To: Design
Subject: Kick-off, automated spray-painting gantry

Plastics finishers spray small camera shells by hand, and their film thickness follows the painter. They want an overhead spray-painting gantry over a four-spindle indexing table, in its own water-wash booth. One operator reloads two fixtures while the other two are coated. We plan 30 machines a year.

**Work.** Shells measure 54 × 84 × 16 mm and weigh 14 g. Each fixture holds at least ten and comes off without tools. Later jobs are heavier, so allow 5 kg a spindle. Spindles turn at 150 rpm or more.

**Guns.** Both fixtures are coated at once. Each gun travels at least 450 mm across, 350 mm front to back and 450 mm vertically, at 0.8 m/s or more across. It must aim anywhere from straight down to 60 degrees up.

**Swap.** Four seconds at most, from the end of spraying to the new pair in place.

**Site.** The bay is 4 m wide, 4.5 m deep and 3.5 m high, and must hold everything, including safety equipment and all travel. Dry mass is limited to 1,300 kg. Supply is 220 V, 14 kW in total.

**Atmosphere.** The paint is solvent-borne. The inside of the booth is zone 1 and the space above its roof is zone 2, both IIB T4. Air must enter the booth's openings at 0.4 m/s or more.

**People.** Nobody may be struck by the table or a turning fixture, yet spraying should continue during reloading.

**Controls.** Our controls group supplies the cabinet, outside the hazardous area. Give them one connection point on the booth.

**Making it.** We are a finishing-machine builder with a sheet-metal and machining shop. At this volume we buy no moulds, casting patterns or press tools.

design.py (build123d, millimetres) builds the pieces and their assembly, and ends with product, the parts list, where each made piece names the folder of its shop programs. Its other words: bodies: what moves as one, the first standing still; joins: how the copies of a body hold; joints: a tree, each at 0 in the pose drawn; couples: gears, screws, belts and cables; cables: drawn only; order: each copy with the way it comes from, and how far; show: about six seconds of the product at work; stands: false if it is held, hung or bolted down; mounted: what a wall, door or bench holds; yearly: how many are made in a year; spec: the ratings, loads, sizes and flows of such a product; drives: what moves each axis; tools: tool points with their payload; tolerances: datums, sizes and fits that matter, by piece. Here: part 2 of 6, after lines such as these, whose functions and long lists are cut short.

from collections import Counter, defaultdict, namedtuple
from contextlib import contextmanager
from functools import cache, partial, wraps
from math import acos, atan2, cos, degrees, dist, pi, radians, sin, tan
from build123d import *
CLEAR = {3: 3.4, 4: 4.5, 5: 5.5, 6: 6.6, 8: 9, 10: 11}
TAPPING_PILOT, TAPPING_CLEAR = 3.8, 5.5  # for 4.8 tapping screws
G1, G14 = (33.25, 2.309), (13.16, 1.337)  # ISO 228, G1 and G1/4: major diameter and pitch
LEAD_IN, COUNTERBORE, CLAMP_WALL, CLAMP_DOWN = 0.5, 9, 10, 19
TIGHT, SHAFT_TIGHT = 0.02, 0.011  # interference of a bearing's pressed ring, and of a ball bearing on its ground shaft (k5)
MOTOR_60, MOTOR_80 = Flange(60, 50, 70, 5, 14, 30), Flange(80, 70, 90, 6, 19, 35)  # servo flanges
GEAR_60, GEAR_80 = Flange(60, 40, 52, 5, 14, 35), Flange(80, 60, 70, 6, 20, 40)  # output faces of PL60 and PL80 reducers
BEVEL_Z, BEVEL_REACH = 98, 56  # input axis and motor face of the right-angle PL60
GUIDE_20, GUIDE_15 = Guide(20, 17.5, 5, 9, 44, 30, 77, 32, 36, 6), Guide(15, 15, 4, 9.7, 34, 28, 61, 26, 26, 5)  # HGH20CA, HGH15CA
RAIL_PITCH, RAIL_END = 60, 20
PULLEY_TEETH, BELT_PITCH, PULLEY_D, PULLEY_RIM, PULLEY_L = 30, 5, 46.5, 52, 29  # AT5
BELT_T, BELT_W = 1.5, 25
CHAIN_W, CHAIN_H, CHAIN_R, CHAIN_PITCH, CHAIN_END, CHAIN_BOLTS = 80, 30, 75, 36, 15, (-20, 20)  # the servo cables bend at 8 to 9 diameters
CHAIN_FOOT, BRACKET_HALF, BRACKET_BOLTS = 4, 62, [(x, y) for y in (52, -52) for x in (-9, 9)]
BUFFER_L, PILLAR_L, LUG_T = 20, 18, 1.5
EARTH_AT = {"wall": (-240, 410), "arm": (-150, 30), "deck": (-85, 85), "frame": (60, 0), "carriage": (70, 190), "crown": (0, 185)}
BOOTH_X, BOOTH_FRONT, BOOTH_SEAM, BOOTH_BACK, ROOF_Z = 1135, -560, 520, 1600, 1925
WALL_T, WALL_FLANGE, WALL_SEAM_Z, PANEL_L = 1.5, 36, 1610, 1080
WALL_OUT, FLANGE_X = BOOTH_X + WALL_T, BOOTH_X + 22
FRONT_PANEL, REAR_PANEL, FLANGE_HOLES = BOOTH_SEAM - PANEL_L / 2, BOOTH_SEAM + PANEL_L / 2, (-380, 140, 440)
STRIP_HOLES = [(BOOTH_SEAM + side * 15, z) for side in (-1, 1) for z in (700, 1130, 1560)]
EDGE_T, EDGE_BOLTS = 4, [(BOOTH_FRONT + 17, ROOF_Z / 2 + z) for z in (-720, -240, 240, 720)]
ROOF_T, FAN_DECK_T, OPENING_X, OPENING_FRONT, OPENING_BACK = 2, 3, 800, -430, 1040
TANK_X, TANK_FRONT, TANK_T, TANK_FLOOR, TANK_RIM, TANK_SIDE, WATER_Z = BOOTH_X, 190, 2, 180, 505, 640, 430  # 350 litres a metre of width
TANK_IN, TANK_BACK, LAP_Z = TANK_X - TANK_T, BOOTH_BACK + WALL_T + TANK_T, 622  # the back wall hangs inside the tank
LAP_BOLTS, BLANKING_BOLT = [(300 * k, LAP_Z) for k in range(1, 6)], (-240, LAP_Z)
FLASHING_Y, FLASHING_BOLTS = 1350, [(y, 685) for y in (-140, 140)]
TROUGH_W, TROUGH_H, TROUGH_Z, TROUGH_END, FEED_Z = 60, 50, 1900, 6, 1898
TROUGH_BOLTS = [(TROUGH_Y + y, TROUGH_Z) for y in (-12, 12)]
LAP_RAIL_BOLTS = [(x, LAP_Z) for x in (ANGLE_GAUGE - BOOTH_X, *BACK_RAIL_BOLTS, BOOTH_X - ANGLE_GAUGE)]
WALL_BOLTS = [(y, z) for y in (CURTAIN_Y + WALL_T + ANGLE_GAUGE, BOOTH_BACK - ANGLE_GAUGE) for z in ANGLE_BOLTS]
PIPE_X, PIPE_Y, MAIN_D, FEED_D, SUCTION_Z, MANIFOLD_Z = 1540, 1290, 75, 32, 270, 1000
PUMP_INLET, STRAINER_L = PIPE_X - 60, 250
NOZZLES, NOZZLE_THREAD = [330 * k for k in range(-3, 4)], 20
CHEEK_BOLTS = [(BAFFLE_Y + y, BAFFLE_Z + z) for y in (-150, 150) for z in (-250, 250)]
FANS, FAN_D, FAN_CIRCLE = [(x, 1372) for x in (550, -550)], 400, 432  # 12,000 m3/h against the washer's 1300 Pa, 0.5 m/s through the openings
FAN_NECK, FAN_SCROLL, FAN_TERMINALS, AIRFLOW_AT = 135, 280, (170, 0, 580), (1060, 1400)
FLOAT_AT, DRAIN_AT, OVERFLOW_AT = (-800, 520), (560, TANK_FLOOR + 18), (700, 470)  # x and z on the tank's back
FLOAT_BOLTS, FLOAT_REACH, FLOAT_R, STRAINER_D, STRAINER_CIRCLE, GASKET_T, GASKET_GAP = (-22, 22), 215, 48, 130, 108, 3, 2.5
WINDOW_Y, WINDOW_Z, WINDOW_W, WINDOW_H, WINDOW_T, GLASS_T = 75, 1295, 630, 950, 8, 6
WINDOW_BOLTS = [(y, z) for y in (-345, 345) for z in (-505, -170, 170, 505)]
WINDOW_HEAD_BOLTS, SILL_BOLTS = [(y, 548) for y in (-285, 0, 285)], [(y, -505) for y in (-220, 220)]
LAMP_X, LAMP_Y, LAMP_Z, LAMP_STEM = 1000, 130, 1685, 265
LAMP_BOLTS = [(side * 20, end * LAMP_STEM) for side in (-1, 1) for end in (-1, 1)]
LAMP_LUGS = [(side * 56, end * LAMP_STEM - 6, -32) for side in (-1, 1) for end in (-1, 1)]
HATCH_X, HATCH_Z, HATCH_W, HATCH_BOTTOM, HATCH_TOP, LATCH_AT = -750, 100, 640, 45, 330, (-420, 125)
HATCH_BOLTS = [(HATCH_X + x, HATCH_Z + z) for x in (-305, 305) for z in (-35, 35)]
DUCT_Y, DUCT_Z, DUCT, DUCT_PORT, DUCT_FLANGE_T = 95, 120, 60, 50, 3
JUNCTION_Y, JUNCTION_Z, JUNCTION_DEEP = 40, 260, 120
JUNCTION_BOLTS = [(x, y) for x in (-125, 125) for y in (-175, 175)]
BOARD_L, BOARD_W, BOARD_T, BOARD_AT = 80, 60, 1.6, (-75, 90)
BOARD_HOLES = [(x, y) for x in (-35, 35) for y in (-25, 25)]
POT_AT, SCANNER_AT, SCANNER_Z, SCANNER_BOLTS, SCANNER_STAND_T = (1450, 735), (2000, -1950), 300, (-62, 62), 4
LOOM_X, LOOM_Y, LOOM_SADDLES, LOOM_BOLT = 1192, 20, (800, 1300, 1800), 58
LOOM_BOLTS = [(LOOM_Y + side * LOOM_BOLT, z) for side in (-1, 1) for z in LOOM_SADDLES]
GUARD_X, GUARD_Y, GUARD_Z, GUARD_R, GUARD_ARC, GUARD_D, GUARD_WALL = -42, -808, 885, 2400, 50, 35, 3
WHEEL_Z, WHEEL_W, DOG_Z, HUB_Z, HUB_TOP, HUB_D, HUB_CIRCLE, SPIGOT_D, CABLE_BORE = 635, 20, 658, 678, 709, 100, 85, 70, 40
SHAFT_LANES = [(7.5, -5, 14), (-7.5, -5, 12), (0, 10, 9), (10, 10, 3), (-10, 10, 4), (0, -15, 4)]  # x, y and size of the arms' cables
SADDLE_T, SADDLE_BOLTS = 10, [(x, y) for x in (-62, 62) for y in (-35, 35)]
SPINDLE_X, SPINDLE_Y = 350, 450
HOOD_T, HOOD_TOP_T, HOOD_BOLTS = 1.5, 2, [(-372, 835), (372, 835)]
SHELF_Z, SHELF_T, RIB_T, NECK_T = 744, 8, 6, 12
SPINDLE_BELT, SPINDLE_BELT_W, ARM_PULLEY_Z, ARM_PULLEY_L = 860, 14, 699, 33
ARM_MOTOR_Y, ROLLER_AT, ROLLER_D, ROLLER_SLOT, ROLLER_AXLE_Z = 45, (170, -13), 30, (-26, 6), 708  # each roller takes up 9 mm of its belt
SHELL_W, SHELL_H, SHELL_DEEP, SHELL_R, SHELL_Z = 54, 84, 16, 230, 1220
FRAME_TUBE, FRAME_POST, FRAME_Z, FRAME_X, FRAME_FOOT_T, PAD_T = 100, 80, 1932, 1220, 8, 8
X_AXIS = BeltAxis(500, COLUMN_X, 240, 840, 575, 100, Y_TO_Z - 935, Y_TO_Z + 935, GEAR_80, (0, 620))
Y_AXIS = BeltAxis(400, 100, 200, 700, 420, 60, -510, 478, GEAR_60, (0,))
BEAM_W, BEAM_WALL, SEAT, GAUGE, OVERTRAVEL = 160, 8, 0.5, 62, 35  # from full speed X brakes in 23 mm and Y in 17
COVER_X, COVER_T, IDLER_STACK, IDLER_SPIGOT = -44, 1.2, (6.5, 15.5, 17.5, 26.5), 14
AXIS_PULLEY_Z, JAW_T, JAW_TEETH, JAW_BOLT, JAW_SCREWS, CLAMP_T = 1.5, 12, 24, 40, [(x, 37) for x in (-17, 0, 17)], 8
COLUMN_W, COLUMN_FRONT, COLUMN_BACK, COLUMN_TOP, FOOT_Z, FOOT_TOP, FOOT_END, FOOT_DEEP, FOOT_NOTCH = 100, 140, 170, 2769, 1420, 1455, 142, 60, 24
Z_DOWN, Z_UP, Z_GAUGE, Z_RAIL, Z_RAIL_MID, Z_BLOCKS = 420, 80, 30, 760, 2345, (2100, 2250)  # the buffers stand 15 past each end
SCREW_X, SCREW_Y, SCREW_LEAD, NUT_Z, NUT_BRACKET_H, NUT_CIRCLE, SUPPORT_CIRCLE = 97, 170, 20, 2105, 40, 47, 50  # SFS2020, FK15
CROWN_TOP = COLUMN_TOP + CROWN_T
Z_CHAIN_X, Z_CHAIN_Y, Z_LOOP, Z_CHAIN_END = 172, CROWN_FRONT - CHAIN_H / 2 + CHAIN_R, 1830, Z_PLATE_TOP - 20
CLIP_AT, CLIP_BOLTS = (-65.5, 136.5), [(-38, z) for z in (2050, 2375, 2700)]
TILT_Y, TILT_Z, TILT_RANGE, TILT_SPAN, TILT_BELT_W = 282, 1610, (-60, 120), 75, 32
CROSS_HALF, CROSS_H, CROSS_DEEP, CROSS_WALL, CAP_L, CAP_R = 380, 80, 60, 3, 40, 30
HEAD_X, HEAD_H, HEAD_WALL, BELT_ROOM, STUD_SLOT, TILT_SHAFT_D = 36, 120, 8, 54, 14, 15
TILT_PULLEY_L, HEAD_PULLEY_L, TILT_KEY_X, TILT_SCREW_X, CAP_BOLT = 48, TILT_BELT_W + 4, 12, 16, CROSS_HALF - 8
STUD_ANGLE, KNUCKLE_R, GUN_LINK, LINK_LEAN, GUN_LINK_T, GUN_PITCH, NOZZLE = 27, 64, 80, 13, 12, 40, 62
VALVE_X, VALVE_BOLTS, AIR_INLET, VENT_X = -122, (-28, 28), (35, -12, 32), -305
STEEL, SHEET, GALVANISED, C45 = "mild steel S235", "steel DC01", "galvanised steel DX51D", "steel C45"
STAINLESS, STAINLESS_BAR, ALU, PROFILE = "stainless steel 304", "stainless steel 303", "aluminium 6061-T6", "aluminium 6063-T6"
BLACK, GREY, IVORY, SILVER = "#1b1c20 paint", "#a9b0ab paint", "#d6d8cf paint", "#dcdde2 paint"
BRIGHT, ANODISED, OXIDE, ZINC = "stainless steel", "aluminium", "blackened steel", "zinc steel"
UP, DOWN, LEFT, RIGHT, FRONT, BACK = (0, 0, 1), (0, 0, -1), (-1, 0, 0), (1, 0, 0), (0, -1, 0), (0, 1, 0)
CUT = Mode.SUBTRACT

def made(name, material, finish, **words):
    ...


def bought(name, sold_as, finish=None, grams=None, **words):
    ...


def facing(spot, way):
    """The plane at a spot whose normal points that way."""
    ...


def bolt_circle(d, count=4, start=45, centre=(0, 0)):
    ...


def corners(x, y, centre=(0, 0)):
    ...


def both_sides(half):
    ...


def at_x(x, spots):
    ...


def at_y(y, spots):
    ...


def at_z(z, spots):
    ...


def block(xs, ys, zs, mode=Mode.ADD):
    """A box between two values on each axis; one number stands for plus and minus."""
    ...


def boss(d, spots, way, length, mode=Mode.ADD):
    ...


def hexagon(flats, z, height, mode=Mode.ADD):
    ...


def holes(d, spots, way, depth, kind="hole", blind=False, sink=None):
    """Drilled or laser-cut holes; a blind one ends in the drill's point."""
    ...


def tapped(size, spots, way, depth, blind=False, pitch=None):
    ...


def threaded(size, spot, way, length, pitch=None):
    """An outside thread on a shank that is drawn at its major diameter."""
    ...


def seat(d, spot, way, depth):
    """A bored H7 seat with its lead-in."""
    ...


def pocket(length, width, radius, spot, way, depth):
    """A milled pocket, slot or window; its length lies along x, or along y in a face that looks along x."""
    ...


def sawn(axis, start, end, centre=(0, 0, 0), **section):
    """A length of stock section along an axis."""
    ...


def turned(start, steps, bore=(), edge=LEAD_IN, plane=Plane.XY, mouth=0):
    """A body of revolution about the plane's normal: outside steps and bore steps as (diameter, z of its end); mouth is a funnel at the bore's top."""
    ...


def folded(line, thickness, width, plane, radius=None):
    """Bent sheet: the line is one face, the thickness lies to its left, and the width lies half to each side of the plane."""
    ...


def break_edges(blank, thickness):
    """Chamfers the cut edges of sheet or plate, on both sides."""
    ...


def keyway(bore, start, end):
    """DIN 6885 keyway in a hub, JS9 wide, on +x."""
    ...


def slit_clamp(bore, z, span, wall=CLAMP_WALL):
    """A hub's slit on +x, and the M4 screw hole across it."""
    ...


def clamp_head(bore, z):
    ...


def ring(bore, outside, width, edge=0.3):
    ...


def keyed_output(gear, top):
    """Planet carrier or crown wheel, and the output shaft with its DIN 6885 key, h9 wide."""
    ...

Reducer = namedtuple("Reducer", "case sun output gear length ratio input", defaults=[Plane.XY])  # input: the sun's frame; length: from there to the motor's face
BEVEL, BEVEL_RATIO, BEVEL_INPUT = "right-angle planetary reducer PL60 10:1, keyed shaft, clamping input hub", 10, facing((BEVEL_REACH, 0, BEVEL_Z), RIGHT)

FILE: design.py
@bought("Spindle reducer case", BEVEL, ANODISED, 1150)
def make_spindle_reducer_case():
    """Output face on z = 0, ring gear and bevel stage above it, motor flange on +x."""
    half = GEAR_60.side / 2
    with BuildPart() as p:
        turned(-3, [(GEAR_60.pilot - 0.04, 0), (GEAR_60.side, BEVEL_Z - half)])
        with BuildSketch(BEVEL_INPUT):
            RectangleRounded(MOTOR_60.side + 2, MOTOR_60.side + 2, 4)
        extrude(amount=-BEVEL_REACH - half - 1)
        boss(GEAR_60.shaft + 0.1, [(0, 0, -3)], UP, 20, CUT)
        boss(GEAR_60.side - 14, [(0, 0, 11.9)], UP, BEVEL_Z - 11.9, CUT)
        for d, start, depth in ((MOTOR_60.pilot, 0, 3.5), (16, 0, 45), (MOTOR_60.shaft + 2 * CLAMP_WALL + 0.1, 4.9, 27.2)):
            boss(d, [BEVEL_INPUT.offset(-start).origin], LEFT, depth, CUT)
        boss(9, [BEVEL_INPUT.from_local_coords(clamp_head(MOTOR_60.shaft, -CLAMP_DOWN))], BEVEL_INPUT.y_dir, 50, CUT)
        tapped(GEAR_60.screw, at_z(0, bolt_circle(GEAR_60.circle)), UP, 11)
        tapped(MOTOR_60.screw, [BEVEL_INPUT.from_local_coords(spot) for spot in bolt_circle(MOTOR_60.circle)], LEFT, 12)
    return p.part


def input_pinion(reach):
    """Of a right-angle stage, with the clamping hub that takes the motor's shaft; the motor's face is z = 0."""
    with BuildPart() as p:
        turned(-reach, [(12, -32), (MOTOR_60.shaft + 2 * CLAMP_WALL, -5)])
        boss(MOTOR_60.shaft, [(0, 0, 0)], DOWN, MOTOR_60.reach + 0.4, CUT)
        slit_clamp(MOTOR_60.shaft, -CLAMP_DOWN, (-30, 0))
    return p.part


SPINDLE_REDUCER = Reducer(make_spindle_reducer_case, bought("Spindle reducer sun", BEVEL, "steel", 140)(partial(input_pinion, 44)),
                          bought("Spindle reducer output", BEVEL, "steel", 500)(partial(keyed_output, GEAR_60, BEVEL_Z - 6.2)), GEAR_60, 0, BEVEL_RATIO, BEVEL_INPUT)
HYPOID, HYPOID_RATIO, HYPOID_INPUT = "right-angle hypoid gearbox 50:1, 25 N m, size 60, clamping input hub", 50, facing((0, -56, 30), FRONT)


@bought("Tilt gearbox case", HYPOID, BLACK, 750)
def make_tilt_gearbox_case():
    with BuildPart() as p:
        block(32, (-56, 34), (0, 60))
        fillet(p.edges().filter_by(Axis.Z).group_by(Axis.Y)[-1], 12)
        turned(-3, [(GEAR_60.pilot - 0.04, 1)])
        boss(GEAR_60.shaft + 0.1, [(0, 0, -3)], UP, 20, CUT)
        boss(45, [(0, 0, 11.9)], UP, 22.2, CUT)
        for d, start, depth in ((MOTOR_60.pilot, 0, 3.5), (16, 0, 36), (MOTOR_60.shaft + 2 * CLAMP_WALL + 0.1, 4.9, 27.2)):
            boss(d, [HYPOID_INPUT.offset(-start).origin], BACK, depth, CUT)
        boss(9, [HYPOID_INPUT.from_local_coords(clamp_head(MOTOR_60.shaft, -CLAMP_DOWN))], HYPOID_INPUT.y_dir, 50, CUT)
        tapped(GEAR_60.screw, at_z(0, bolt_circle(GEAR_60.circle)), UP, 11)
        tapped(MOTOR_60.screw, [HYPOID_INPUT.from_local_coords(spot) for spot in bolt_circle(MOTOR_60.circle)], BACK, 12)
    return p.part


make_tilt_gearbox_pinion = bought("Tilt gearbox pinion", HYPOID, "steel", 140)(partial(input_pinion, 33.6))
make_tilt_gearbox_output = bought("Tilt gearbox output", HYPOID, "steel", 310)(partial(keyed_output, GEAR_60, 34))


def pulley(bore, toothed, rims=None, hub=0, screw_z=None, journal=()):
    """AT5 pulley standing on z = 0: keyed with a set screw, or bored for two 6002 bearings. A journal under it is (bearing's bore, width, shoulder, its length)."""
    with BuildPart() as p:
        with BuildSketch():
            Circle(PULLEY_D / 2)
            with PolarLocations(PULLEY_D / 2, PULLEY_TEETH):
                Rectangle(2.4, 2.8, mode=CUT)
        extrude(amount=toothed)
        boss(PULLEY_RIM, [(0, 0, z) for z in rims or (0, toothed - 1)], UP, 1)
        bottom, top = 0, toothed + hub
        if hub:
            boss(42, [(0, 0, toothed)], UP, hub)
        if journal:
            d, width, shoulder, length = journal
            bottom = -length - width
            turned(bottom, [(d + SHAFT_TIGHT, -length), (shoulder, 1)])
        seat(bore, (0, 0, bottom), UP, top - bottom)
        seat(bore, (0, 0, top), DOWN, 1)
        if screw_z:
            keyway(bore, bottom, top)
            tapped(5, [(PULLEY_D / 2, 0, screw_z)], LEFT, (PULLEY_D - bore) / 2 - 2)
        else:
            seat(32 - TIGHT, (0, 0, 0), UP, IDLER_STACK[1] - AXIS_PULLEY_Z)
            seat(32 - TIGHT, (0, 0, top), DOWN, top + AXIS_PULLEY_Z - IDLER_STACK[2])
    return p.part


def belt(wheels, width):
    """Closed belt round wheels (x, y, diameter) that are listed counter-clockwise; its teeth are left off"""
    with BuildPart() as p:
        for back, mode in ((BELT_T, Mode.ADD), (0, CUT)):
            strands = []
            for (x, y, d), (u, v, e) in zip(wheels, wheels[1:] + wheels[:1]):
                run = Vector(u - x, v - y)
                out = run.normalized().rotate(Axis.Z, -degrees(acos((d - e) / 2 / run.length)))
                strands.append((Vector(x, y) + out * (d / 2 + back), Vector(u, v) + out * (e / 2 + back)))
            with BuildSketch():
                with BuildLine():
                    for (start, end), following in zip(strands, strands[1:] + strands[:1]):
                        Line(start, end)
                        TangentArc(end, following[0], tangent=end - start)
                make_face()
            extrude(amount=width, dir=UP, mode=mode)
    return p.part


def timing_pulley(name, bore, toothed, grams=100, steel=False, **more):
    sold_as = f"{'steel' if steel else 'aluminium'} timing pulley 30 AT5, {toothed} wide, bore {bore} H7 with keyway and M5 tapping"
    if "journal" in more:
        sold_as += f", hub ground to {more['journal'][0]} k5"
    return bought(name, sold_as, "steel" if steel else ANODISED, grams, material=C45 if steel else ALU)(partial(pulley, bore, toothed, **more))


def timing_belt(name, length, width, wheels=None):
    span = (length - PULLEY_TEETH * BELT_PITCH) / 2
    shape = partial(belt, wheels or [(0, 0, PULLEY_D), (span, 0, PULLEY_D)], width)
    return bought(name, f"timing belt {width} AT5-{length}, high-load grade, steel cord, antistatic", "black rubber", round(length * width * 0.0034))(shape)


def belt_length(span):
    return 2 * span + PULLEY_TEETH * BELT_PITCH


PULLEY_SCREW_Z, TWIN_SCREW_Z, HUB_SCREW_Z, HEAD_SCREW_Z = 20, 22, 24, 27
HEAD_PULLEY_X = HEAD_PULLEY_L - TILT_PULLEY_L / 2
AXIS_JOURNAL, HEAD_JOURNAL = (30, 9, 34, 1), (25, 7, 28, HEAD_X - HEAD_PULLEY_X)
make_x_pulley = timing_pulley("X pulley", 20, PULLEY_L, 320, True, screw_z=PULLEY_SCREW_Z, journal=AXIS_JOURNAL)
make_y_pulley = timing_pulley("Y pulley", 14, PULLEY_L, 370, True, screw_z=PULLEY_SCREW_Z, journal=AXIS_JOURNAL)
make_head_pulley = timing_pulley("Head pulley", 14, HEAD_PULLEY_L, 510, True, rims=[HEAD_PULLEY_L - 1], screw_z=HEAD_SCREW_Z, journal=HEAD_JOURNAL)
make_tilt_pulley = timing_pulley("Tilt pulley", 15, TILT_PULLEY_L, 530, True, rims=[HEAD_PULLEY_L - 1], screw_z=TILT_PULLEY_L / 2 + TILT_SCREW_X)
make_twin_pulley = timing_pulley("Twin pulley", 14, ARM_PULLEY_L, rims=[ARM_PULLEY_L // 2], screw_z=TWIN_SCREW_Z)
make_spindle_pulley = timing_pulley("Spindle pulley", 20, 17, rims=[0], hub=16, screw_z=HUB_SCREW_Z)
make_idler_pulley = bought("Idler pulley", "toothed idler 30 AT5, 29 wide, with two 32 N7 seats for 6002 bearings", ANODISED, 70, material=ALU)(partial(pulley, 28, PULLEY_L))
make_x_belt, make_y_belt = timing_belt("X belt", belt_length(2 * X_AXIS.reach), BELT_W), timing_belt("Y belt", belt_length(2 * Y_AXIS.reach), BELT_W)
make_tilt_belt = timing_belt("Tilt belt", belt_length(TILT_SPAN), TILT_BELT_W)
make_spindle_belt = timing_belt("Spindle belt", SPINDLE_BELT, SPINDLE_BELT_W, [(0, ARM_MOTOR_Y, PULLEY_D), (*ROLLER_AT, ROLLER_D), (SPINDLE_X, 0, PULLEY_D)])
ROLLER = "belt tension roller 30x33 on two sealed ball bearings, with hollow axle for M8"


@bought("Tension roller", ROLLER, ANODISED, 50)
def make_tension_roller():
    top = ARM_PULLEY_Z + ARM_PULLEY_L
    with BuildPart() as p:
        turned(ARM_PULLEY_Z, [(ROLLER_D, top)], [(16.1, ROLLER_AXLE_Z + 1.9), (22.1, top - 1.9), (16.1, top)])
    return p.part


@bought("Roller axle", ROLLER, "steel", 60)
def make_roller_axle():
    top = ARM_PULLEY_Z + ARM_PULLEY_L
    with BuildPart() as p:
        turned(ROLLER_AXLE_Z, [(16, ROLLER_AXLE_Z + 2), (22, top - 2), (16, top + 1), (24, SHELF_Z)], [(8.4, SHELF_Z)])
    return p.part


def rail_holes(length):
    gaps = (length - 2 * RAIL_END) // RAIL_PITCH
    return [RAIL_PITCH * (k - gaps / 2) for k in range(gaps + 1)]


def rail_section(guide, play=0.0):
    """Across a profile rail, with a ball groove in each flank."""
    w, h = guide.wide / 2 + play, guide.high
    half = [(w, 0), (w, h - 10), (w - 2.5, h - 7.5), (w - 2.5, h - 6), (w, h - 3.5), (w, h + play)]
    with BuildSketch(Plane.YZ) as outline:
        Polygon(*half, *((-y, z) for y, z in half[::-1]), align=None)
    return outline.sketch


def guide_rail(guide, length):
    spots = [(x, 0) for x in rail_holes(length)]
    with BuildPart() as p:
        extrude(rail_section(guide), length / 2, both=True)
        holes(CLEAR[guide.screw], at_z(0, spots), UP, guide.under)
        holes(1.9 * guide.screw, at_z(guide.under, spots), UP, guide.high)
    return p.part


def guide_block(guide):
    with BuildPart() as p:
        block(guide.block_l / 2 - 12, guide.block_w / 2, (4.5, guide.block_h))
        block(guide.block_l / 2, guide.block_w / 2 - 1, (4.5, guide.block_h - 1))  # end caps with wipers
        extrude(rail_section(guide, 0.04), guide.block_l, both=True, mode=CUT)
        tapped(guide.screw, at_z(guide.block_h, corners(guide.along / 2, guide.across / 2)), DOWN, guide.deep)
    return p.part


def linear_guide(axis, guide, length, grams_a_metre, block_grams):
    sold_as = f"linear guide HGH{guide.wide}CA, rail {length} with two sealed blocks"
    return (bought(f"{axis} rail", sold_as, "steel", round(grams_a_metre * length / 1000))(partial(guide_rail, guide, length)),
            bought(f"{axis} block", sold_as, "steel", block_grams)(partial(guide_block, guide)))


X_GUIDE, Y_GUIDE = linear_guide("X", GUIDE_20, X_AXIS.rail, 2210, 300), linear_guide("Y", GUIDE_20, Y_AXIS.rail, 2210, 300)
Z_GUIDE = linear_guide("Z", GUIDE_15, Z_RAIL, 1450, 180)
BALL_SCREW, SCREW_SUPPORT = "ball screw SFS2020, lead 20, with flanged nut and wipers, black-chromed, ends machined", "screw support FK15 with paired angular-contact bearings and lock nut"


@bought("Ball screw", BALL_SCREW, OXIDE, 3100)
def make_ball_screw():
    with BuildPart() as p:
        turned(FOOT_TOP - 10, [(15 + SHAFT_TIGHT, FOOT_TOP), (20, CROWN_TOP - 17), (15, CROWN_TOP + 26), (12, CROWN_TOP + 43)])
        threaded(15, (0, 0, CROWN_TOP + 26), DOWN, 13, pitch=1)
    return p.part


@bought("Ball nut", BALL_SCREW, "steel", 450)
def make_ball_nut():
    with BuildPart() as p:
        turned(-67, [(35.96, 0), (58, 10)], [(20.1, 10)])
        block(30, 22, 70, Mode.INTERSECT)
        holes(CLEAR[6], at_z(0, bolt_circle(NUT_CIRCLE)), UP, 10)
    return p.part


@bought("Screw support housing", SCREW_SUPPORT, OXIDE, 330)
def make_screw_support_housing():
    with BuildPart() as p:
        turned(-17, [(39.96, 0), (63, 15)], [(22.1, -12.1), (28.1, 10.1), (22.1, 15)])
        block(26, 26, 20, Mode.INTERSECT)
        holes(CLEAR[5], at_z(0, bolt_circle(SUPPORT_CIRCLE)), UP, 15)
    return p.part


@bought("Screw support rings", SCREW_SUPPORT, "steel", 70)
def make_screw_support_rings():
    with BuildPart() as p:
        turned(-17, [(22, -12), (28, 10), (22, 17)], [(15, 17)], edge=0)
        hexagon(22, 16, 9)
        tapped(15, [(0, 0, 25)], DOWN, 9, pitch=1)
    return p.part


COUPLING_D, COUPLING_HUBS, COLLAR_SCREW_Z = 39, ((12, 7), (MOTOR_80.shaft, 33)), 7.5


@bought("Z coupling", "disc coupling 39x40, 10 N m, with clamping hubs, bores 12 and 19", ANODISED, 110)
def make_z_coupling():
    with BuildPart() as p:
        turned(0, [(COUPLING_D, 15), (33, 25), (COUPLING_D, 40)], [(12, 16), (MOTOR_80.shaft, 40)])
        for bore, z in COUPLING_HUBS:
            slit_clamp(bore, z, (z - 11, z + 11), (COUPLING_D - bore) / 2)
    return p.part


def drag_chain(held, free, hanging=False):
    """The loop's centre is at the origin and both runs go along +x; the run at -z is screwed down at its end. Drawn stiff"""
    length = held + pi * CHAIN_R + free
    count = round(length / CHAIN_PITCH)
    with BuildLine() as path:
        Line((held, -CHAIN_R), (0, -CHAIN_R))
        ThreePointArc((0, -CHAIN_R), (-CHAIN_R, 0), (0, CHAIN_R))
        Line((0, CHAIN_R), (free, CHAIN_R))
    run = path.wire()
    pins, links = ([Pos(run @ t) * Rot(0, 0, degrees(atan2((run % t).Y, (run % t).X))) for t in spots]
                   for spots in ([k / count for k in range(1, count)], [(k + 0.5) / count for k in range(count)]))
    with BuildPart() as p:
        with BuildSketch(Plane.XZ):
            with Locations((length / 2, 0)):
                SlotCenterToCenter(length, 2 * CHAIN_R + CHAIN_H)
                SlotCenterToCenter(length, 2 * CHAIN_R - CHAIN_H, mode=CUT)
            with Locations((held + length, -length), (free + length, length)):
                Rectangle(2 * length, 2 * length, mode=CUT)
            with Locations(*pins), Locations((0, -CHAIN_H / 2), (0, CHAIN_H / 2)):
                Rectangle(3, 16, mode=CUT)
        extrude(amount=CHAIN_W / 2, both=True)
        block(2 * length, CHAIN_W / 2 - 5, length, CUT)
        with BuildSketch(Plane.XZ):
            with Locations(*links), Locations((0, 2 - CHAIN_H / 2), (0, CHAIN_H / 2 - 2)):
                Rectangle(16, 2)
        extrude(amount=CHAIN_W / 2 - 4, both=True)
        bracket, spots = (CHAIN_H / 2 - CHAIN_FOOT if hanging else -CHAIN_H / 2) - CHAIN_R, [(held - CHAIN_END, y) for y in CHAIN_BOLTS]
        block((held - 2 * CHAIN_END, held), CHAIN_W / 2 - 5, (-2 * CHAIN_R, 0), CUT)
        block((held - 2 * CHAIN_END, held), CHAIN_W / 2, (bracket, bracket + CHAIN_FOOT))
        holes(CLEAR[5], at_z(bracket if hanging else bracket + CHAIN_FOOT, spots), UP if hanging else DOWN, CHAIN_FOOT, sink=11.2)
    return p.part


@bought("Chain bracket", "steel cheek bracket for the moving end of a 24x70 drag chain", ZINC, 25)
def make_chain_bracket():
    """Its eye takes the pivot of the chain's last link; the pivot is left off"""
    cheek = CHAIN_W / 2 + 0.3
    with BuildPart() as p:
        block(18, (cheek, BRACKET_HALF), (0, 2))
        block(18, (cheek, cheek + 2), (0, CHAIN_H - 2))
        holes(CLEAR[5], at_z(0, BRACKET_BOLTS[:2]), UP, 2)
        holes(10, [(0, cheek, CHAIN_H / 2)], BACK, 2)
    return p.part


@bought("Loom clip", "lined P-clip 26 mm, DIN 3016", ZINC, 13)
def make_loom_clip():
    with BuildPart() as p:
        turned(-7.5, [(28, 7.5)], [(26, 7.5)], 0, Plane((*CLIP_AT, 0)))
        block((CLIP_AT[0] + 13, CLIP_BOLTS[0][0] + 8), (COLUMN_FRONT - 1, COLUMN_FRONT), 7.5)
        holes(CLEAR[5], [(CLIP_BOLTS[0][0], COLUMN_FRONT, 0)], FRONT, 1)
    return p.part


def loop_x(axis):
    """Where the loop of a belt axis's chain lies; its fixed end is at the middle of the travel."""
    return (axis.pose - axis.travel / 2 - OVERTRAVEL) / 2 - 50


make_x_chain = bought("X drag chain", "drag chain 24x70 R75, 17 links, steel end brackets", "black plastic", 680)(partial(drag_chain, -loop_x(X_AXIS), X_AXIS.pose - loop_x(X_AXIS)))
make_y_chain = bought("Y drag chain", "drag chain 24x70 R75, 16 links, steel end brackets", "black plastic", 640)(partial(drag_chain, -loop_x(Y_AXIS), Y_AXIS.pose - loop_x(Y_AXIS)))
make_z_chain = bought("Z drag chain", "drag chain 24x70 R75, 46 links, steel end brackets", "black plastic", 1740)(partial(drag_chain, CROWN_TOP + 5 - Z_LOOP, Z_CHAIN_END - Z_LOOP, True))

# ---------------------------------------------------------------- Guns, controls and booth equipment

GUN = "automatic air spray gun, 1.3 mm nozzle, 6 bar, piston trigger"
GUN_PORTS = {"paint": (24, -8), "air": (12, 8), "trigger": (-22, 0)}  # along the gun, and across it
GUN_EARTH = (-16, 24, 0)


@bought("Gun body", GUN, "#25262a paint", 380)
def make_gun_body():
    """Sprays along +y; the mounting boss is on -x and the hose nipples on +x."""
    with BuildPart() as p:
        with BuildSketch(Plane.XZ.offset(10)):
            RectangleRounded(32, 40, 7)
        extrude(amount=-44)
        turned(-40, [(30, -36), (38, -8), (24, 51)], edge=1, plane=facing((0, 0, 0), BACK))
        threaded(24, (0, 51, 0), FRONT, 12, pitch=1.5)
        tapped(10, [(0, -40, 0)], BACK, 14, pitch=1)
        boss(24, [(0, 0, 0)], LEFT, 24)
        boss(10, at_x(0, GUN_PORTS.values()), RIGHT, 28)
        boss(11, [(0, 22, -30)], UP, 60)  # fan and atomising air screws
        boss(12, [(-24, 0, 0)], RIGHT, 17, CUT)
        tapped(5, [(-20, 0, 12)], DOWN, 7)
        tapped(5, [GUN_EARTH], RIGHT, 8)
    return p.part


@bought("Gun air cap", GUN, "chrome", 60)
def make_gun_air_cap():
    with BuildPart() as p:
        turned(42, [(31, 54), (22, NOZZLE - 3), (5, NOZZLE)], [(1.3, NOZZLE)], edge=0.5, plane=facing((0, 0, 0), BACK))
        for side in (-1, 1):
            block((side * 6, side * 11), (54, NOZZLE + 5), 4)
        tapped(24, [(0, 42, 0)], BACK, 9, pitch=1.5)
    return p.part


@bought("Gun needle knob", GUN, "chrome", 30)
def make_gun_needle_knob():
    with BuildPart() as p:
        turned(-62, [(20, -48), (10, -29)], edge=1.5, plane=facing((0, 0, 0), BACK))
        threaded(10, (0, -29, 0), FRONT, 17, pitch=1)
    return p.part


@bought("Trigger valves", "air manifold G1/4: two 3/2 solenoid trigger valves, 24 V 2 W, Ex mb IIB T4, fed ahead of a 1500 Nl/min regulator with two atomising outlets", "#d9d6c8 plastic", 420)
def make_trigger_valves():
    with BuildPart() as p:
        block(35, 22, (0, 62))
        fillet(p.edges().filter_by(Axis.Y).group_by(Axis.Z)[-1], 8)
        turned(60, [(30, 76), (18, 86)], edge=2, plane=Plane((-10, 0, 0)))
        holes(CLEAR[4], [(x, 0, 0) for x in VALVE_BOLTS], UP, 6)
        holes(9, [(x, 0, 6) for x in VALVE_BOLTS], UP, 80)
        tapped(G14[0], [AIR_INLET], LEFT, 8, pitch=G14[1])
    return p.part


@bought("Air elbow", "swivel push-in elbow G1/4 for 12 mm hose", "black plastic", 30)
def make_air_elbow():
    """The hose comes in from +y."""
    with BuildPart() as p:
        turned(-6.5, [(G14[0], 1), (16, 9), (24, 31)], edge=1)
        hexagon(17, 0, 6)
        turned(0, [(20, 26), (17, 30)], edge=1, plane=facing((0, 0, 20), BACK))
        threaded(G14[0], (0, 0, 0), DOWN, 6.5, pitch=G14[1])
    return p.part


def push_button(head, proud):
    """22 mm operator: the panel's face is z = 0, with the nut and contact block behind it."""
    with BuildPart() as p:
        turned(-36, [(21, -12), (22, 0), (head if head < 30 else 24, proud - 10 * (head > 30)), *([(head, proud)] if head > 30 else [])], edge=1.5)
        threaded(22, (0, 0, 0), DOWN, 12, pitch=1)
        boss(23, [(0, 0, 0)], UP, 2)
        if head < 30:
            threaded(head, (0, 0, proud), DOWN, proud, pitch=0.75)
    return p.part


make_stop_mushroom = bought("Emergency stop", "emergency stop 22 mm, 40 mm mushroom, 2 NC, 24 V 3 A", "#d8353a plastic", 60)(partial(push_button, 40, 26))
make_start_button = bought("Start button", "push button 22 mm, green, 1 NO, 24 V 3 A", "#2f9e6e plastic", 35)(partial(push_button, 23, 12))
make_stop_button = bought("Stop button", "push button 22 mm, red, 1 NC, 24 V 3 A", "#d0242e plastic", 35)(partial(push_button, 23, 12))


@bought("Button bezel", "chrome front ring M23x0.75 for 22 mm operators", "chrome", 6)
def make_button_bezel():
    with BuildPart() as p:
        turned(0, [(30, 9)], edge=1)
        tapped(23, [(0, 0, 0)], UP, 9, pitch=0.75)
    return p.part


@bought("Button nut", "ring nut M22x1 for 22 mm operators", "black plastic", 3)
def make_button_nut():
    with BuildPart() as p:
        turned(0, [(29, 6)])
        tapped(22, [(0, 0, 0)], UP, 6, pitch=1)
    return p.part


@bought("Safety scanner", "safety laser scanner 24 V 6 W, 5 m, two fields at once, each with its pair of OSSD outputs, on its wall bracket", "#d9b21f paint", 800)
def make_safety_scanner():
    with BuildPart() as p:
        block(70, 25, (0, 3))
        block(53, 25, (0, 110))
        turned(20, [(64, 35), (80, 55)], edge=2, plane=facing((0, 0, 65), BACK))
        holes(CLEAR[5], [(x, 0, 0) for x in SCANNER_BOLTS], UP, 3)
    return p.part

@bought("Box gland", "conduit gland M20x1.5, 14 mm", "white plastic", 14)
def make_box_gland():
    with BuildPart() as p:
        hexagon(24, 0, 5)
        turned(-8, [(20, 7), (23, 24)], edge=1)
        boss(14.2, [(0, 0, -8)], UP, 32, CUT)
        threaded(20, (0, 0, 0), DOWN, 8, pitch=1.5)
    return p.part


def grommet_shape(hole, bore, wall, lip):
    with BuildPart() as p:
        turned(-wall - 2, [(hole + 3, -wall), (hole, 0), (hole + 5, lip)], [(bore, lip)])
    return p.part


def grommet(name, hole, bore, wall, lip=4):
    return bought(name, f"cable grommet for a {hole} hole in {wall} mm, bore {bore}", "black rubber", 9, material="rubber NBR")(partial(grommet_shape, hole, bore, wall, lip))


make_conduit_grommet, make_link_grommet = grommet("Conduit grommet", 36, 28.5, HOOD_T), grommet("Link grommet", CABLE_BORE, 35, 4)
make_duct_grommet = grommet("Duct grommet", DUCT_PORT, 45, DUCT_FLANGE_T, lip=8)  # its long lip lines the pedestal's wall
make_duct_seal = bought("Duct seal", "gas-tight Ex cable transit for a 50 hole, potted round its cables", "black rubber", 60, material="rubber NBR")(partial(grommet_shape, DUCT_PORT, 45, DUCT_FLANGE_T, 8))


@bought("Cable clamp", "split strain-relief insert 44 mm, six ways", "black rubber", 14, material="rubber NBR")
def make_cable_clamp():
    with BuildPart() as p:
        turned(0, [(CABLE_BORE + 5, SADDLE_T - 1), (CABLE_BORE - 0.5, SADDLE_T + 6)])
        for x, y, d in SHAFT_LANES:
            boss(d, [(x, y, 0)], UP, SADDLE_T + 6, CUT)
    return p.part


@bought("Rail plug", "ribbed plug for 35x3 tube", "#d6d8cf plastic", 8, material="LDPE")
def make_rail_plug():
    with BuildPart() as p:
        turned(-10, [(GUARD_D - 2 * GUARD_WALL, 0), (GUARD_D, 5)], edge=1.5)  # its 1 mm ribs are drawn as pressed flat
    return p.part


@bought("Header plug", "ribbed plug for 100x100x3 tube", "black plastic", 60, material="LDPE")
def make_header_plug():
    """Its 1 mm ribs are drawn as pressed flat"""
    with BuildPart() as p:
        for inset, depth, mode in ((0, 4, Mode.ADD), (3, -18, Mode.ADD), (5.5, -18, CUT)):
            with BuildSketch():
                RectangleRounded(FRAME_TUBE - 2 * inset, FRAME_TUBE - 2 * inset, 6 - inset)
            extrude(amount=depth, mode=mode)
    return p.part


LAMP = "explosion-proof LED tube lamp 220 V 36 W, IIB T4 Gb for zone 1, pendant"


@bought("Lamp fitting", LAMP, "#5d8f78 paint", 2600)
def make_lamp_fitting():
    top = ROOF_Z - LAMP_Z
    with BuildPart() as p:
        for end in (-1, 1):
            turned(LAMP_STEM - 15, [(104, LAMP_STEM + 18), (70, LAMP_STEM + 36)], edge=4, plane=facing((0, 0, 0), (0, end, 0)))
            turned(45, [(18, top - 35), (60, top)], edge=2, plane=Plane((0, end * LAMP_STEM, 0)))
        block(12, LAMP_STEM, (47, 51))
        boss(28, LAMP_LUGS, BACK, 12)
        tapped(5, LAMP_LUGS, BACK, 12)
        boss(92.2, [(0, -LAMP_STEM, 0)], BACK, 2 * LAMP_STEM, CUT)
        tapped(5, at_z(top, LAMP_BOLTS), DOWN, 12)
    return p.part


@bought("Lamp tube", LAMP, "white plastic", 900)
def make_lamp_tube():
    with BuildPart() as p:
        boss(92, [(0, -LAMP_STEM, 0)], BACK, 2 * LAMP_STEM)
    return p.part


@bought("Window glass", "frosted safety glass 660x980x6", "#dfe8e6 plastic", 9700, material="glass")
def make_window_glass():
    with BuildPart() as p:
        block(WINDOW_W / 2 + 15, WINDOW_H / 2 + 15, (0, GLASS_T))
    return p.part


@bought("Exhaust fan", "centrifugal fan, backward-curved, inlet 400, Ex e IIB T4 Gb, 220 V 4000 W, 6000 m3/h at 1600 Pa", "#59708a paint", 55000)
def make_exhaust_fan():
    """Sucks from below and blows toward +y, into the site's duct."""
    top = FAN_NECK + FAN_SCROLL
    with BuildPart() as p:
        turned(0, [(456, 5), (FAN_D + 6, FAN_NECK + 2)])
        block((0, 338), (415, 420), (FAN_NECK - 25, top + 25))
        for wall, mode in ((0, Mode.ADD), (3, CUT)):
            boss(580 - 2 * wall, [(25, 65, FAN_NECK + wall)], UP, FAN_SCROLL - 2 * wall, mode)
            block((25 + wall, 313 - wall), (65, 420), (FAN_NECK + wall, top - wall), mode)
        boss(FAN_D, [(0, 0, 0)], UP, FAN_NECK + 5, CUT)
        turned(FAN_NECK + 15, [(420, FAN_NECK + 150), (28, top - 1), (250, top + 14), (220, top + 340)])
        block((0, FAN_TERMINALS[0]), 55, (FAN_TERMINALS[2] - 55, FAN_TERMINALS[2] + 55))
        holes(CLEAR[6], at_z(0, bolt_circle(FAN_CIRCLE, 6, 0)), UP, 5)
    return p.part


@bought("Water pump", "close-coupled PVC centrifugal pump 220 V 1500 W, 75 mm sockets", "#2f5f9c paint", 28000)
def make_water_pump():
    with BuildPart() as p:
        turned(-100, [(92, -50), (210, 50), (110, 100), (170, 350)], edge=5, plane=facing((0, 0, SUCTION_Z), RIGHT))
        boss(92, [(0, 0, SUCTION_Z)], UP, 180)
        block((60, 300), 50, (0, SUCTION_Z - 60))
        block((40, 320), 85, (0, 12))
        holes(12, at_z(0, corners(120, 68, (180, 0))), UP, 12)  # M10 floor anchors
        block((180, 270), 45, (SUCTION_Z + 60, SUCTION_Z + 130))
        for spot, way, depth in (((-100, 0, SUCTION_Z), RIGHT, 130), ((0, 0, SUCTION_Z + 180), DOWN, 170)):
            boss(MAIN_D + 0.1, [spot], way, 40, CUT)
            boss(MAIN_D - 12 - 2 * way[2], [spot], way, depth, CUT)
    return p.part


def pipe_fitting(*sockets):
    """Solvent-cement fitting; each socket is (way, pipe), and its pipe stops 0.6 of the largest pipe from the middle."""
    largest = max(d for way, d in sockets)
    with BuildPart() as p:
        Sphere(largest / 2 + 9)
        for way, d in sockets:
            boss(d + 12, [(0, 0, 0)], way, 0.6 * largest + 25)
        Sphere(largest / 2, mode=CUT)
        for way, d in sockets:
            boss(d - 8, [(0, 0, 0)], way, largest, CUT)
            boss(d + 0.1, [Vector(way) * 0.6 * largest], way, 25, CUT)
    return p.part


make_pipe_tee = bought("Pipe tee", "PVC-U reducing tee 75x75x32", "dark grey plastic", 520, material="PVC")(partial(pipe_fitting, (DOWN, MAIN_D), (LEFT, MAIN_D), (UP, FEED_D)))
make_pipe_elbow = bought("Pipe elbow", "PVC-U elbow 32", "dark grey plastic", 60, material="PVC")(partial(pipe_fitting, (DOWN, FEED_D), (LEFT, FEED_D)))


def union_valve(d):
    """Open, along z, with its lever on +x; each pipe stops one diameter from the middle."""
    with BuildPart() as p:
        turned(-1.6 * d, [(d + 12, -1.2 * d), (1.9 * d, -0.6 * d), (1.6 * d, 0.6 * d), (1.9 * d, 1.2 * d), (d + 12, 1.6 * d)], [(d + 0.1, -d), (d - 8, d), (d + 0.1, 1.6 * d)])
        boss(0.6 * d, [(0.7 * d, 0, 0)], RIGHT, 0.6 * d)
        block((1.2 * d, 1.5 * d), 0.2 * d, d)
    return p.part


make_main_valve = bought("Main valve", "PVC-U true-union ball valve 75", "dark grey plastic", 3600, material="PVC")(partial(union_valve, MAIN_D))
make_feed_valve = bought("Feed valve", "PVC-U true-union ball valve 32", "dark grey plastic", 430, material="PVC")(partial(union_valve, FEED_D))


@bought("Pipe cap", "PVC-U reducing socket 75 x G1", "dark grey plastic", 190, material="PVC")
def make_pipe_cap():
    with BuildPart() as p:
        turned(-25, [(MAIN_D + 12, 6), (68, 22)], edge=2)
        boss(MAIN_D + 0.1, [(0, 0, 0)], DOWN, 25, CUT)
        tapped(G1[0], [(0, 0, 0)], UP, 22, pitch=G1[1])
    return p.part


STRAINER = "PVC-U suction strainer 75: tank flange with blind M6 inserts, screw-off basket with 2 mm slots"


@bought("Strainer", STRAINER, "dark grey plastic", 280, material="PVC")
def make_strainer():
    with BuildPart() as p:
        turned(0, [(STRAINER_D, 16), (90, 40)])
        threaded(90, (0, 0, 40), DOWN, 24, pitch=3)
        tapped(6, at_z(0, bolt_circle(STRAINER_CIRCLE)), UP, 13)
        boss(MAIN_D + 0.1, [(0, 0, 0)], UP, 40, CUT)
    return p.part


@bought("Strainer basket", STRAINER, "dark grey plastic", 420, material="PVC")
def make_strainer_basket():
    with BuildPart() as p:
        turned(16, [(100, STRAINER_L)], edge=1)
        boss(90, [(0, 0, 16)], UP, STRAINER_L - 22, CUT)
        tapped(90, [(0, 0, 16)], UP, 24, pitch=3)
        with Locations(*((0, 0, z) for z in range(55, STRAINER_L - 10, 6))):
            Box(120, 70, 2, mode=CUT)
    return p.part


@bought("Strainer gasket", "full-face flat gasket EPDM 130x76x3", "black rubber", 30, material="rubber EPDM")
def make_strainer_gasket():
    with BuildPart() as p:
        turned(0, [(STRAINER_D, GASKET_T)], [(MAIN_D + 1, GASKET_T)], edge=0)
        holes(6, at_z(0, bolt_circle(STRAINER_CIRCLE)), UP, GASKET_T)
    return p.part


@bought("Tank socket", "stainless weld socket G1", BRIGHT, 75, material=STAINLESS)
def make_tank_socket():
    with BuildPart() as p:
        turned(0, [(40, 22)])
        tapped(G1[0], [(0, 0, 0)], UP, 22, pitch=G1[1])
    return p.part


@bought("Drain plug", "stainless hexagon plug G1, with thread tape", BRIGHT, 180)
def make_drain_plug():
    with BuildPart() as p:
        turned(6, [(G1[0], 24)])
        hexagon(36, 22, 9)
        threaded(G1[0], (0, 0, 6), UP, 16, pitch=G1[1])
    return p.part


@bought("Drain cock", "stainless ball valve G1, male inlet, hose tail 32", BRIGHT, 480)
def make_drain_cock():
    """Shut, with its lever across."""
    with BuildPart() as p:
        turned(6, [(G1[0], 24), (48, 75), (32, 110)])
        hexagon(46, 22, 10)
        boss(14, [(0, 0, 52)], FRONT, 42)
        block((-10, 100), (-45, -42), (43, 61))
        boss(25, [(0, 0, 6), (0, 0, 80)], UP, 30, CUT)
        threaded(G1[0], (0, 0, 6), UP, 16, pitch=G1[1])
    return p.part


@bought("Hatch latch", "stainless turn button with wing, for 2 mm panels", BRIGHT, 25)
def make_hatch_latch():
    with BuildPart() as p:
        with BuildSketch():
            with Locations((0, -25)):
                SlotOverall(80, 14, rotation=90)
        extrude(amount=2 * TANK_T)
        block((-22, 0), 4, (TANK_T, 2 * TANK_T))
        holes(TAPPING_CLEAR, [(0, 0, 0)], UP, 2 * TANK_T)
    return p.part


@bought("Float valve", "float valve G1/2 with ball, flanged, 6 bar", "brass", 380)
def make_float_valve():
    with BuildPart() as p:
        turned(-25, [(20, 0), (60, 8), (30, 60)], plane=facing((0, 0, 0), FRONT))
        boss(6, [(0, -55, 0)], (0, 55 - FLOAT_REACH, WATER_Z - FLOAT_AT[1]), 150)
        with Locations((0, -FLOAT_REACH, WATER_Z - FLOAT_AT[1])):
            Sphere(FLOAT_R)
        tapped(5, [(x, 0, 0) for x in FLOAT_BOLTS], FRONT, 8)
    return p.part


@bought("Wash water", "wash water with paint coagulant", "#4b4d33 plastic", prop=True, material="water", grams=795000)
def make_wash_water():
    with BuildPart() as p:
        block(TANK_IN, (TANK_FRONT + TANK_T, TANK_BACK - TANK_T), (TANK_FLOOR, WATER_Z))
        boss(STRAINER_D + 2, [(TANK_IN, PIPE_Y, SUCTION_Z)], LEFT, STRAINER_L + 4, CUT)
        boss(2 * FLOAT_R + 1, [(FLOAT_AT[0], TANK_BACK - TANK_T - FLOAT_REACH, WATER_Z)], DOWN, FLOAT_R + 1, CUT)
    return p.part


@bought("Paint station", "paint station: 10 l stirred pot, diaphragm pump, filter, two fluid regulators, G1/2 air regulator with pressure switch, earth stud", BRIGHT, 16000)
def make_paint_station():
    with BuildPart() as p:
        turned(0, [(300, 10), (250, 330), (275, 345), (70, 450)], edge=3)
        holes(CLEAR[8], at_z(0, bolt_circle(276)), UP, 10)  # floor anchors
        block((-130, -60), 70, (345, 480))
        boss(45, [(-95, -100, 420)], BACK, 200)
        boss(6, [(0, 0, 300)], FRONT, 140)  # M6 earth stud
    return p.part


ENCLOSURE = "steel junction box 300x400x120, IP65, with lid and membrane cable entries"
LID_BOLTS, SOCKETS, STRIP_Y, STRIP_BOLT, STUD_Y = corners(141, 191), (-115, 70), -20, 105, 170
SOCKET_BOLTS = [bolt for y in SOCKETS for bolt in corners(65, 16, (y, 60))]


@bought("Junction box", ENCLOSURE, "#c9cbc6 paint", 3900)
def make_junction_box():
    """Its back is on z = 0, and y is up."""
    with BuildPart() as p:
        block(150, 200, (0, JUNCTION_DEEP))
        block(148.5, 198.5, (1.5, JUNCTION_DEEP), CUT)
        boss(16, at_z(JUNCTION_DEEP, LID_BOLTS), DOWN, 14)
        tapped(5, at_z(JUNCTION_DEEP, LID_BOLTS), DOWN, 12)
        spots = [(BOARD_AT[0] + x, BOARD_AT[1] + y) for x, y in BOARD_HOLES]
        boss(10, at_z(1, spots + [(-STRIP_BOLT, STRIP_Y), (STRIP_BOLT, STRIP_Y)]), UP, 7)
        tapped(3, at_z(8, spots), DOWN, 6)
        tapped(4, at_z(8, [(-STRIP_BOLT, STRIP_Y), (STRIP_BOLT, STRIP_Y)]), DOWN, 6)
        holes(CLEAR[5], at_z(0, JUNCTION_BOLTS), UP, 2)
        holes(DUCT_PORT, [(DUCT_Y - JUNCTION_Y, DUCT_Z - JUNCTION_Z, 0)], UP, 2)
        block(125, (198, 200), (30, 90), CUT)
        holes(16, [(x, -200, 60) for x in (-60, -35)], BACK, 2)
        for y in SOCKETS:
            block((-150, -148), (y - 56, y + 56), (42, 78), CUT)
        holes(CLEAR[4], at_x(-150, SOCKET_BOLTS), RIGHT, 2)
        boss(6, [(-149, STUD_Y, 60)], LEFT, 20)  # M6 earth stud
    return p.part


@bought("Junction lid", ENCLOSURE, "#c9cbc6 paint", 1400)
def make_junction_lid():
    with BuildPart() as p:
        block(150, 200, (0, 1.5))
        holes(CLEAR[5], at_z(0, LID_BOLTS), UP, 2)
    return p.part


@bought("Terminal strip", "spring terminals on DIN rail TS35, 38 triple-deck ways with earth, 500 V 20 A", "grey plastic", 600)
def make_terminal_strip():
    with BuildPart() as p:
        block(112, 17.5, (0, 3))
        block(98, 32, (3, 62))
        with Locations((0, 0, 62)), GridLocations(9.8, 0, 19, 1):
            Box(0.8, 64, 10, mode=CUT)
        holes(CLEAR[4], [(-STRIP_BOLT, 0, 0), (STRIP_BOLT, 0, 0)], UP, 3)
    return p.part


@bought("Controller socket", "heavy-duty modular connector, size 24 B, six modules, keyed, 400 V 16 A", "#8c9094 paint", 380)
def make_controller_socket():
    with BuildPart() as p:
        block(70, 21.5, (0, 7))
        block(60, 21, (7, 29))
        block(55, 17, (-18, 0))
        block(56, 17, (16, 29), CUT)
        tapped(4, at_z(0, corners(65, 16)), UP, 7)
    return p.part


@bought("Cable saddle", "galvanised cable saddle 90x85", ZINC, 80)
def make_cable_saddle():
    with BuildPart() as p:
        folded([(-70, 0), (-45, 0), (-45, 85), (45, 85), (45, 0), (70, 0)], WALL_T, 22, Plane.XZ)
        holes(CLEAR[5], [(side * LOOM_BOLT, 0, 0) for side in (-1, 1)], UP, WALL_T)
    return p.part


@bought("Hose tie", "cable tie 4.8x370", "white plastic", 2, material="PA6", flexible=True)
def make_hose_tie():
    with BuildPart() as p:
        with BuildSketch(Plane.YZ):
            inside = Polygon(*both_sides([(CROSS_DEEP / 2, -CROSS_H / 2), (CROSS_DEEP / 2, CROSS_H / 2), (13, CROSS_H / 2 + 9.5)]), align=None)
            offset(amount=1.2)
            add(inside, mode=CUT)
        extrude(amount=4.8)
    return p.part


make_bundle_tie = bought("Bundle tie", "cable tie 4.8x120", "white plastic", 0.5, material="PA6", flexible=True)(partial(ring, 17.6, 20, 4.8))


@bought("Earth lug", "earth ring lug M5 with serrated lock washer, 4 mm2", "tin", 2)
def make_earth_lug():
    with BuildPart() as p:
        boss(10, [(0, 0, 0)], UP, LUG_T)
        block((0, 10), 2, (0, LUG_T))
        boss(5.5, [(8, 0, 3)], RIGHT, 10)
        holes(5.3, [(0, 0, 0)], UP, LUG_T)
    return p.part


@bought("Camera shell", "camera front shell, the workpiece", SILVER, 14, prop=True, material="ABS")
def make_camera_shell():
    """Its face looks along +x from x = 0, with the finger grip at the top."""
    with BuildPart() as p:
        with BuildSketch(Plane.YZ):
            RectangleRounded(SHELL_W, SHELL_H, 6)
        extrude(amount=-SHELL_DEEP)
        with BuildSketch(Plane.XZ):
            with Locations((0, SHELL_H / 2 - 9)):
                Circle(8)
        extrude(amount=SHELL_W / 2 - 1, both=True)
        boss(42, [(0, 0, -12)], RIGHT, 3)
        with BuildSketch(Plane.YZ.offset(-1.5)):
            RectangleRounded(SHELL_W - 3, SHELL_H - 3, 4.5)
        extrude(amount=-SHELL_DEEP, mode=CUT)
        for d, y, z in ((33, 0, -12), (5, 19, 7), (3, 22, -3)):  # lens, focus lamp, microphone
            boss(d, [(3, y, z)], LEFT, 5, CUT)
    return p.part


@bought("Wash nozzle", "brass hollow-cone nozzle M10x1, 1.4 bar", "brass", 30)
def make_wash_nozzle():
    with BuildPart() as p:
        turned(-NOZZLE_THREAD, [(10, 0), (13, 22)], edge=1)
        hexagon(17, 0, 10)
        boss(5, [(0, 0, -NOZZLE_THREAD)], UP, NOZZLE_THREAD + 22, CUT)
        threaded(10, (0, 0, 0), DOWN, NOZZLE_THREAD, pitch=1)
    return p.part


@bought("Nozzle saddle", "PVC solvent-weld saddle for 75 mm pipe, M10x1 outlet", "dark grey plastic", 14)
def make_nozzle_saddle():
    """Under a pipe along x."""
    outlet = -MAIN_D / 2 - NOZZLE_THREAD
    with BuildPart() as p:
        turned(outlet, [(22, outlet + 14), (36, outlet + 26)])
        boss(MAIN_D + 0.1, [(-20, 0, 0)], RIGHT, 40, CUT)
        tapped(10, [(0, 0, outlet)], UP, NOZZLE_THREAD + 1, pitch=1)
    return p.part


@bought("Thumb screw", "knurled thumb screw DIN 464 M4x25, stainless, with locking patch", BRIGHT, 10)
def make_thumb_screw():
    with BuildPart() as p:
        turned(0, [(4, 25), (8, 31), (16, 34.5)])
        threaded(4, (0, 0, 25), DOWN, 25)
    return p.part


@bought("Shaft collar", "clamping shaft collar 15 mm with bearing face", OXIDE, 60)
def make_shaft_collar():
    with BuildPart() as p:
        turned(0, [(20, 2), (TILT_SHAFT_D + 2 * CLAMP_WALL, 13)], [(TILT_SHAFT_D, 13)])
        slit_clamp(TILT_SHAFT_D, COLLAR_SCREW_Z, (0, 13))
    return p.part


make_roof_spacer = bought("Roof spacer", "stainless spacer 5.3x12x5", BRIGHT, 3.5)(partial(ring, 5.3, 12, FRAME_Z - ROOF_Z - ROOF_T))
make_beam_washer = bought("Beam washer", "stainless sealing washer 5.3x20x1.5", "chrome", 3)(partial(ring, 5.3, 20, 1.5))


# ---------------------------------------------------------------- Booth


def length_of(axis, start, end, **section):
    with BuildPart() as p:
        sawn(axis, start, end, **section)
    return p.part


@made("Tank floor", STAINLESS, BRIGHT)
def make_tank_floor():
    with BuildPart() as p:
        block(TANK_IN, (TANK_FRONT + TANK_T, TANK_BACK - TANK_T), (TANK_FLOOR - TANK_T, TANK_FLOOR))
    return p.part


@made("Tank web", STAINLESS, BRIGHT)
def make_tank_web():
    with BuildPart() as p:
        block(TANK_T / 2, (TANK_FRONT + TANK_T, TANK_BACK - TANK_T), (0, TANK_FLOOR - TANK_T))
        holes(120, [(-TANK_T / 2, (TANK_FRONT + TANK_BACK) / 2 + 190 * k, TANK_FLOOR / 2) for k in range(-3, 4)], RIGHT, TANK_T)
        break_edges(p.part, TANK_T)
    return p.part


@made("Tank front", STAINLESS, GREY)
def make_tank_front():
    with BuildPart() as p:
        block(TANK_IN, (TANK_FRONT, TANK_FRONT + TANK_T), (0, TANK_RIM))
        pocket(HATCH_W - 70, 90, 10, (HATCH_X, TANK_FRONT, HATCH_Z), BACK, TANK_T)  # to clean under the tank
        holes(TAPPING_PILOT, at_y(TANK_FRONT, HATCH_BOLTS + [LATCH_AT]), BACK, TANK_T)
        break_edges(p.part, TANK_T)
    return p.part


def hatch_plate(top):
    with BuildPart() as p:
        block((HATCH_X - HATCH_W / 2, HATCH_X + HATCH_W / 2), (TANK_FRONT - TANK_T, TANK_FRONT), (HATCH_BOTTOM, top))
        fillet(p.edges().filter_by(Axis.Y), 5)
        holes(TAPPING_CLEAR, [(x, TANK_FRONT, z) for x, z in HATCH_BOLTS if z < top], FRONT, TANK_T)
        break_edges(p.part, TANK_T)
    return p.part


make_tank_hatch = made("Tank hatch", GALVANISED, GREY)(partial(hatch_plate, HATCH_TOP))
make_hatch_strip = made("Hatch strip", GALVANISED, GREY)(partial(hatch_plate, 88))


@made("Tank corner", STAINLESS, "#4d5559 paint")
def make_tank_corner():
    """A shelf across the tank's front right corner."""
    with BuildPart() as p:
        block((810, TANK_IN), (TANK_FRONT + TANK_T, 305), (TANK_RIM - TANK_T, TANK_RIM))
    return p.part


@made("Tank back", STAINLESS, BRIGHT)
def make_tank_back():
    x, z = FLOAT_AT
    with BuildPart() as p:
        block(TANK_IN, (TANK_BACK - TANK_T, TANK_BACK), (0, TANK_SIDE))
        holes(21, [(x, TANK_BACK, z)], FRONT, TANK_T)
        holes(30, at_y(TANK_BACK, [DRAIN_AT, OVERFLOW_AT]), FRONT, TANK_T)
        holes(CLEAR[5], [(x + side, TANK_BACK, z) for side in FLOAT_BOLTS], FRONT, TANK_T)
        holes(CLEAR[6], at_y(TANK_BACK, LAP_RAIL_BOLTS), FRONT, TANK_T)
        break_edges(p.part, TANK_T)
    return p.part


def tank_side(suction):
    with BuildPart() as p:
        block((0, TANK_T), (TANK_FRONT, TANK_BACK), (0, TANK_SIDE))
        holes(CLEAR[5], at_x(0, LAP_BOLTS), RIGHT, TANK_T)
        if suction:
            holes(MAIN_D + 1, [(0, PIPE_Y, SUCTION_Z)], RIGHT, TANK_T)
            holes(CLEAR[6], at_x(0, bolt_circle(STRAINER_CIRCLE, centre=(PIPE_Y, SUCTION_Z))), RIGHT, TANK_T)
        break_edges(p.part, TANK_T)
    return p.part


make_tank_left = made("Tank left", STAINLESS, BRIGHT)(partial(tank_side, False))
make_tank_right = made("Tank right", STAINLESS, BRIGHT)(partial(tank_side, True))
make_tank_rim = made("Tank rim", STAINLESS, IVORY)(partial(length_of, "X", -TANK_IN, TANK_IN, type="box", w=40, h=25, wall=2, r=3))


def wall_panel(side, middle, low, high):
    """A side panel with an outward flange above and below, and the holes of all that is screwed to it."""
    x, out, front = side * BOOTH_X, (side, 0, 0), middle < BOOTH_SEAM

    def pierce(d, spots):
        if mine := [(y, z) for y, z in spots if abs(y - middle) < PANEL_L / 2 and low < z < high]:
            holes(d, at_x(x, mine), out, WALL_T)

    with BuildPart() as p:
        edge = BOOTH_X + WALL_FLANGE
        folded([(edge, high), (BOOTH_X, high), (BOOTH_X, low), (edge, low)], WALL_T, PANEL_L, Plane((0, middle, 0), out, (0, -side, 0)))
        flange = [(side * FLANGE_X, middle + y) for y in FLANGE_HOLES]
        holes(CLEAR[5], at_z(high, flange), DOWN, WALL_T)
        holes(CLEAR[5 if low else 8], at_z(low, flange), UP, WALL_T)
        pierce(CLEAR[5], STRIP_HOLES + CHEEK_BOLTS + EDGE_BOLTS + LAP_BOLTS + [(FLASHING_Y + y, z) for y, z in FLASHING_BOLTS])
        pierce(CLEAR[6], WALL_BOLTS + TROUGH_BOLTS)
        pierce(MAIN_D + 0.5, [(PIPE_Y, MANIFOLD_Z)])
        if side > 0:
            pierce(STRAINER_D, [(PIPE_Y, SUCTION_Z)])
            pierce(FEED_D + 1, [(PIPE_Y, FEED_Z)])
            pierce(DUCT_PORT, [(DUCT_Y, DUCT_Z)])
            pierce(CLEAR[5], [(JUNCTION_Y + y, JUNCTION_Z + z) for y, z in JUNCTION_BOLTS])
            pierce(CLEAR[5], LOOM_BOLTS + [EARTH_AT["wall"]])
        elif front:
            pocket(WINDOW_W, WINDOW_H, 10, (x, WINDOW_Y, WINDOW_Z), out, WALL_T)
            pierce(CLEAR[5], [(WINDOW_Y + y, WINDOW_Z + z) for y, z in WINDOW_BOLTS + WINDOW_HEAD_BOLTS + SILL_BOLTS] + [BLANKING_BOLT])
        break_edges(p.part, WALL_T)
    return p.part


make_left_front_wall = made("Left front wall", GALVANISED, GREY)(partial(wall_panel, -1, FRONT_PANEL, 0, ROOF_Z))
make_right_front_wall = made("Right front wall", GALVANISED, GREY)(partial(wall_panel, 1, FRONT_PANEL, 0, ROOF_Z))
make_left_lower_wall = made("Left lower wall", STAINLESS, GREY)(partial(wall_panel, -1, REAR_PANEL, 0, WALL_SEAM_Z))
make_right_lower_wall = made("Right lower wall", STAINLESS, GREY)(partial(wall_panel, 1, REAR_PANEL, 0, WALL_SEAM_Z))
make_left_upper_wall = made("Left upper wall", STAINLESS, GREY)(partial(wall_panel, -1, REAR_PANEL, WALL_SEAM_Z, ROOF_Z))
make_right_upper_wall = made("Right upper wall", STAINLESS, GREY)(partial(wall_panel, 1, REAR_PANEL, WALL_SEAM_Z, ROOF_Z))


@made("Seam strip", GALVANISED, GREY)
def make_seam_strip():
    with BuildPart() as p:
        block(1, (BOOTH_SEAM - 30, BOOTH_SEAM + 30), (20, WALL_SEAM_Z - 10))
        holes(CLEAR[5], at_x(-1, STRIP_HOLES), RIGHT, 2)
        break_edges(p.part, 2)
    return p.part


@made("Flashing", STAINLESS, BRIGHT)
def make_flashing():
    """Leads the water that runs down a side wall over the tank's edge."""
    with BuildPart() as p:
        folded([(-14, TANK_SIDE - 10), (0, TANK_SIDE + 25), (0, TANK_SIDE + 60)], WALL_T, 414, Plane.XZ)
        holes(CLEAR[5], at_x(0, FLASHING_BOLTS), LEFT, WALL_T)
    return p.part
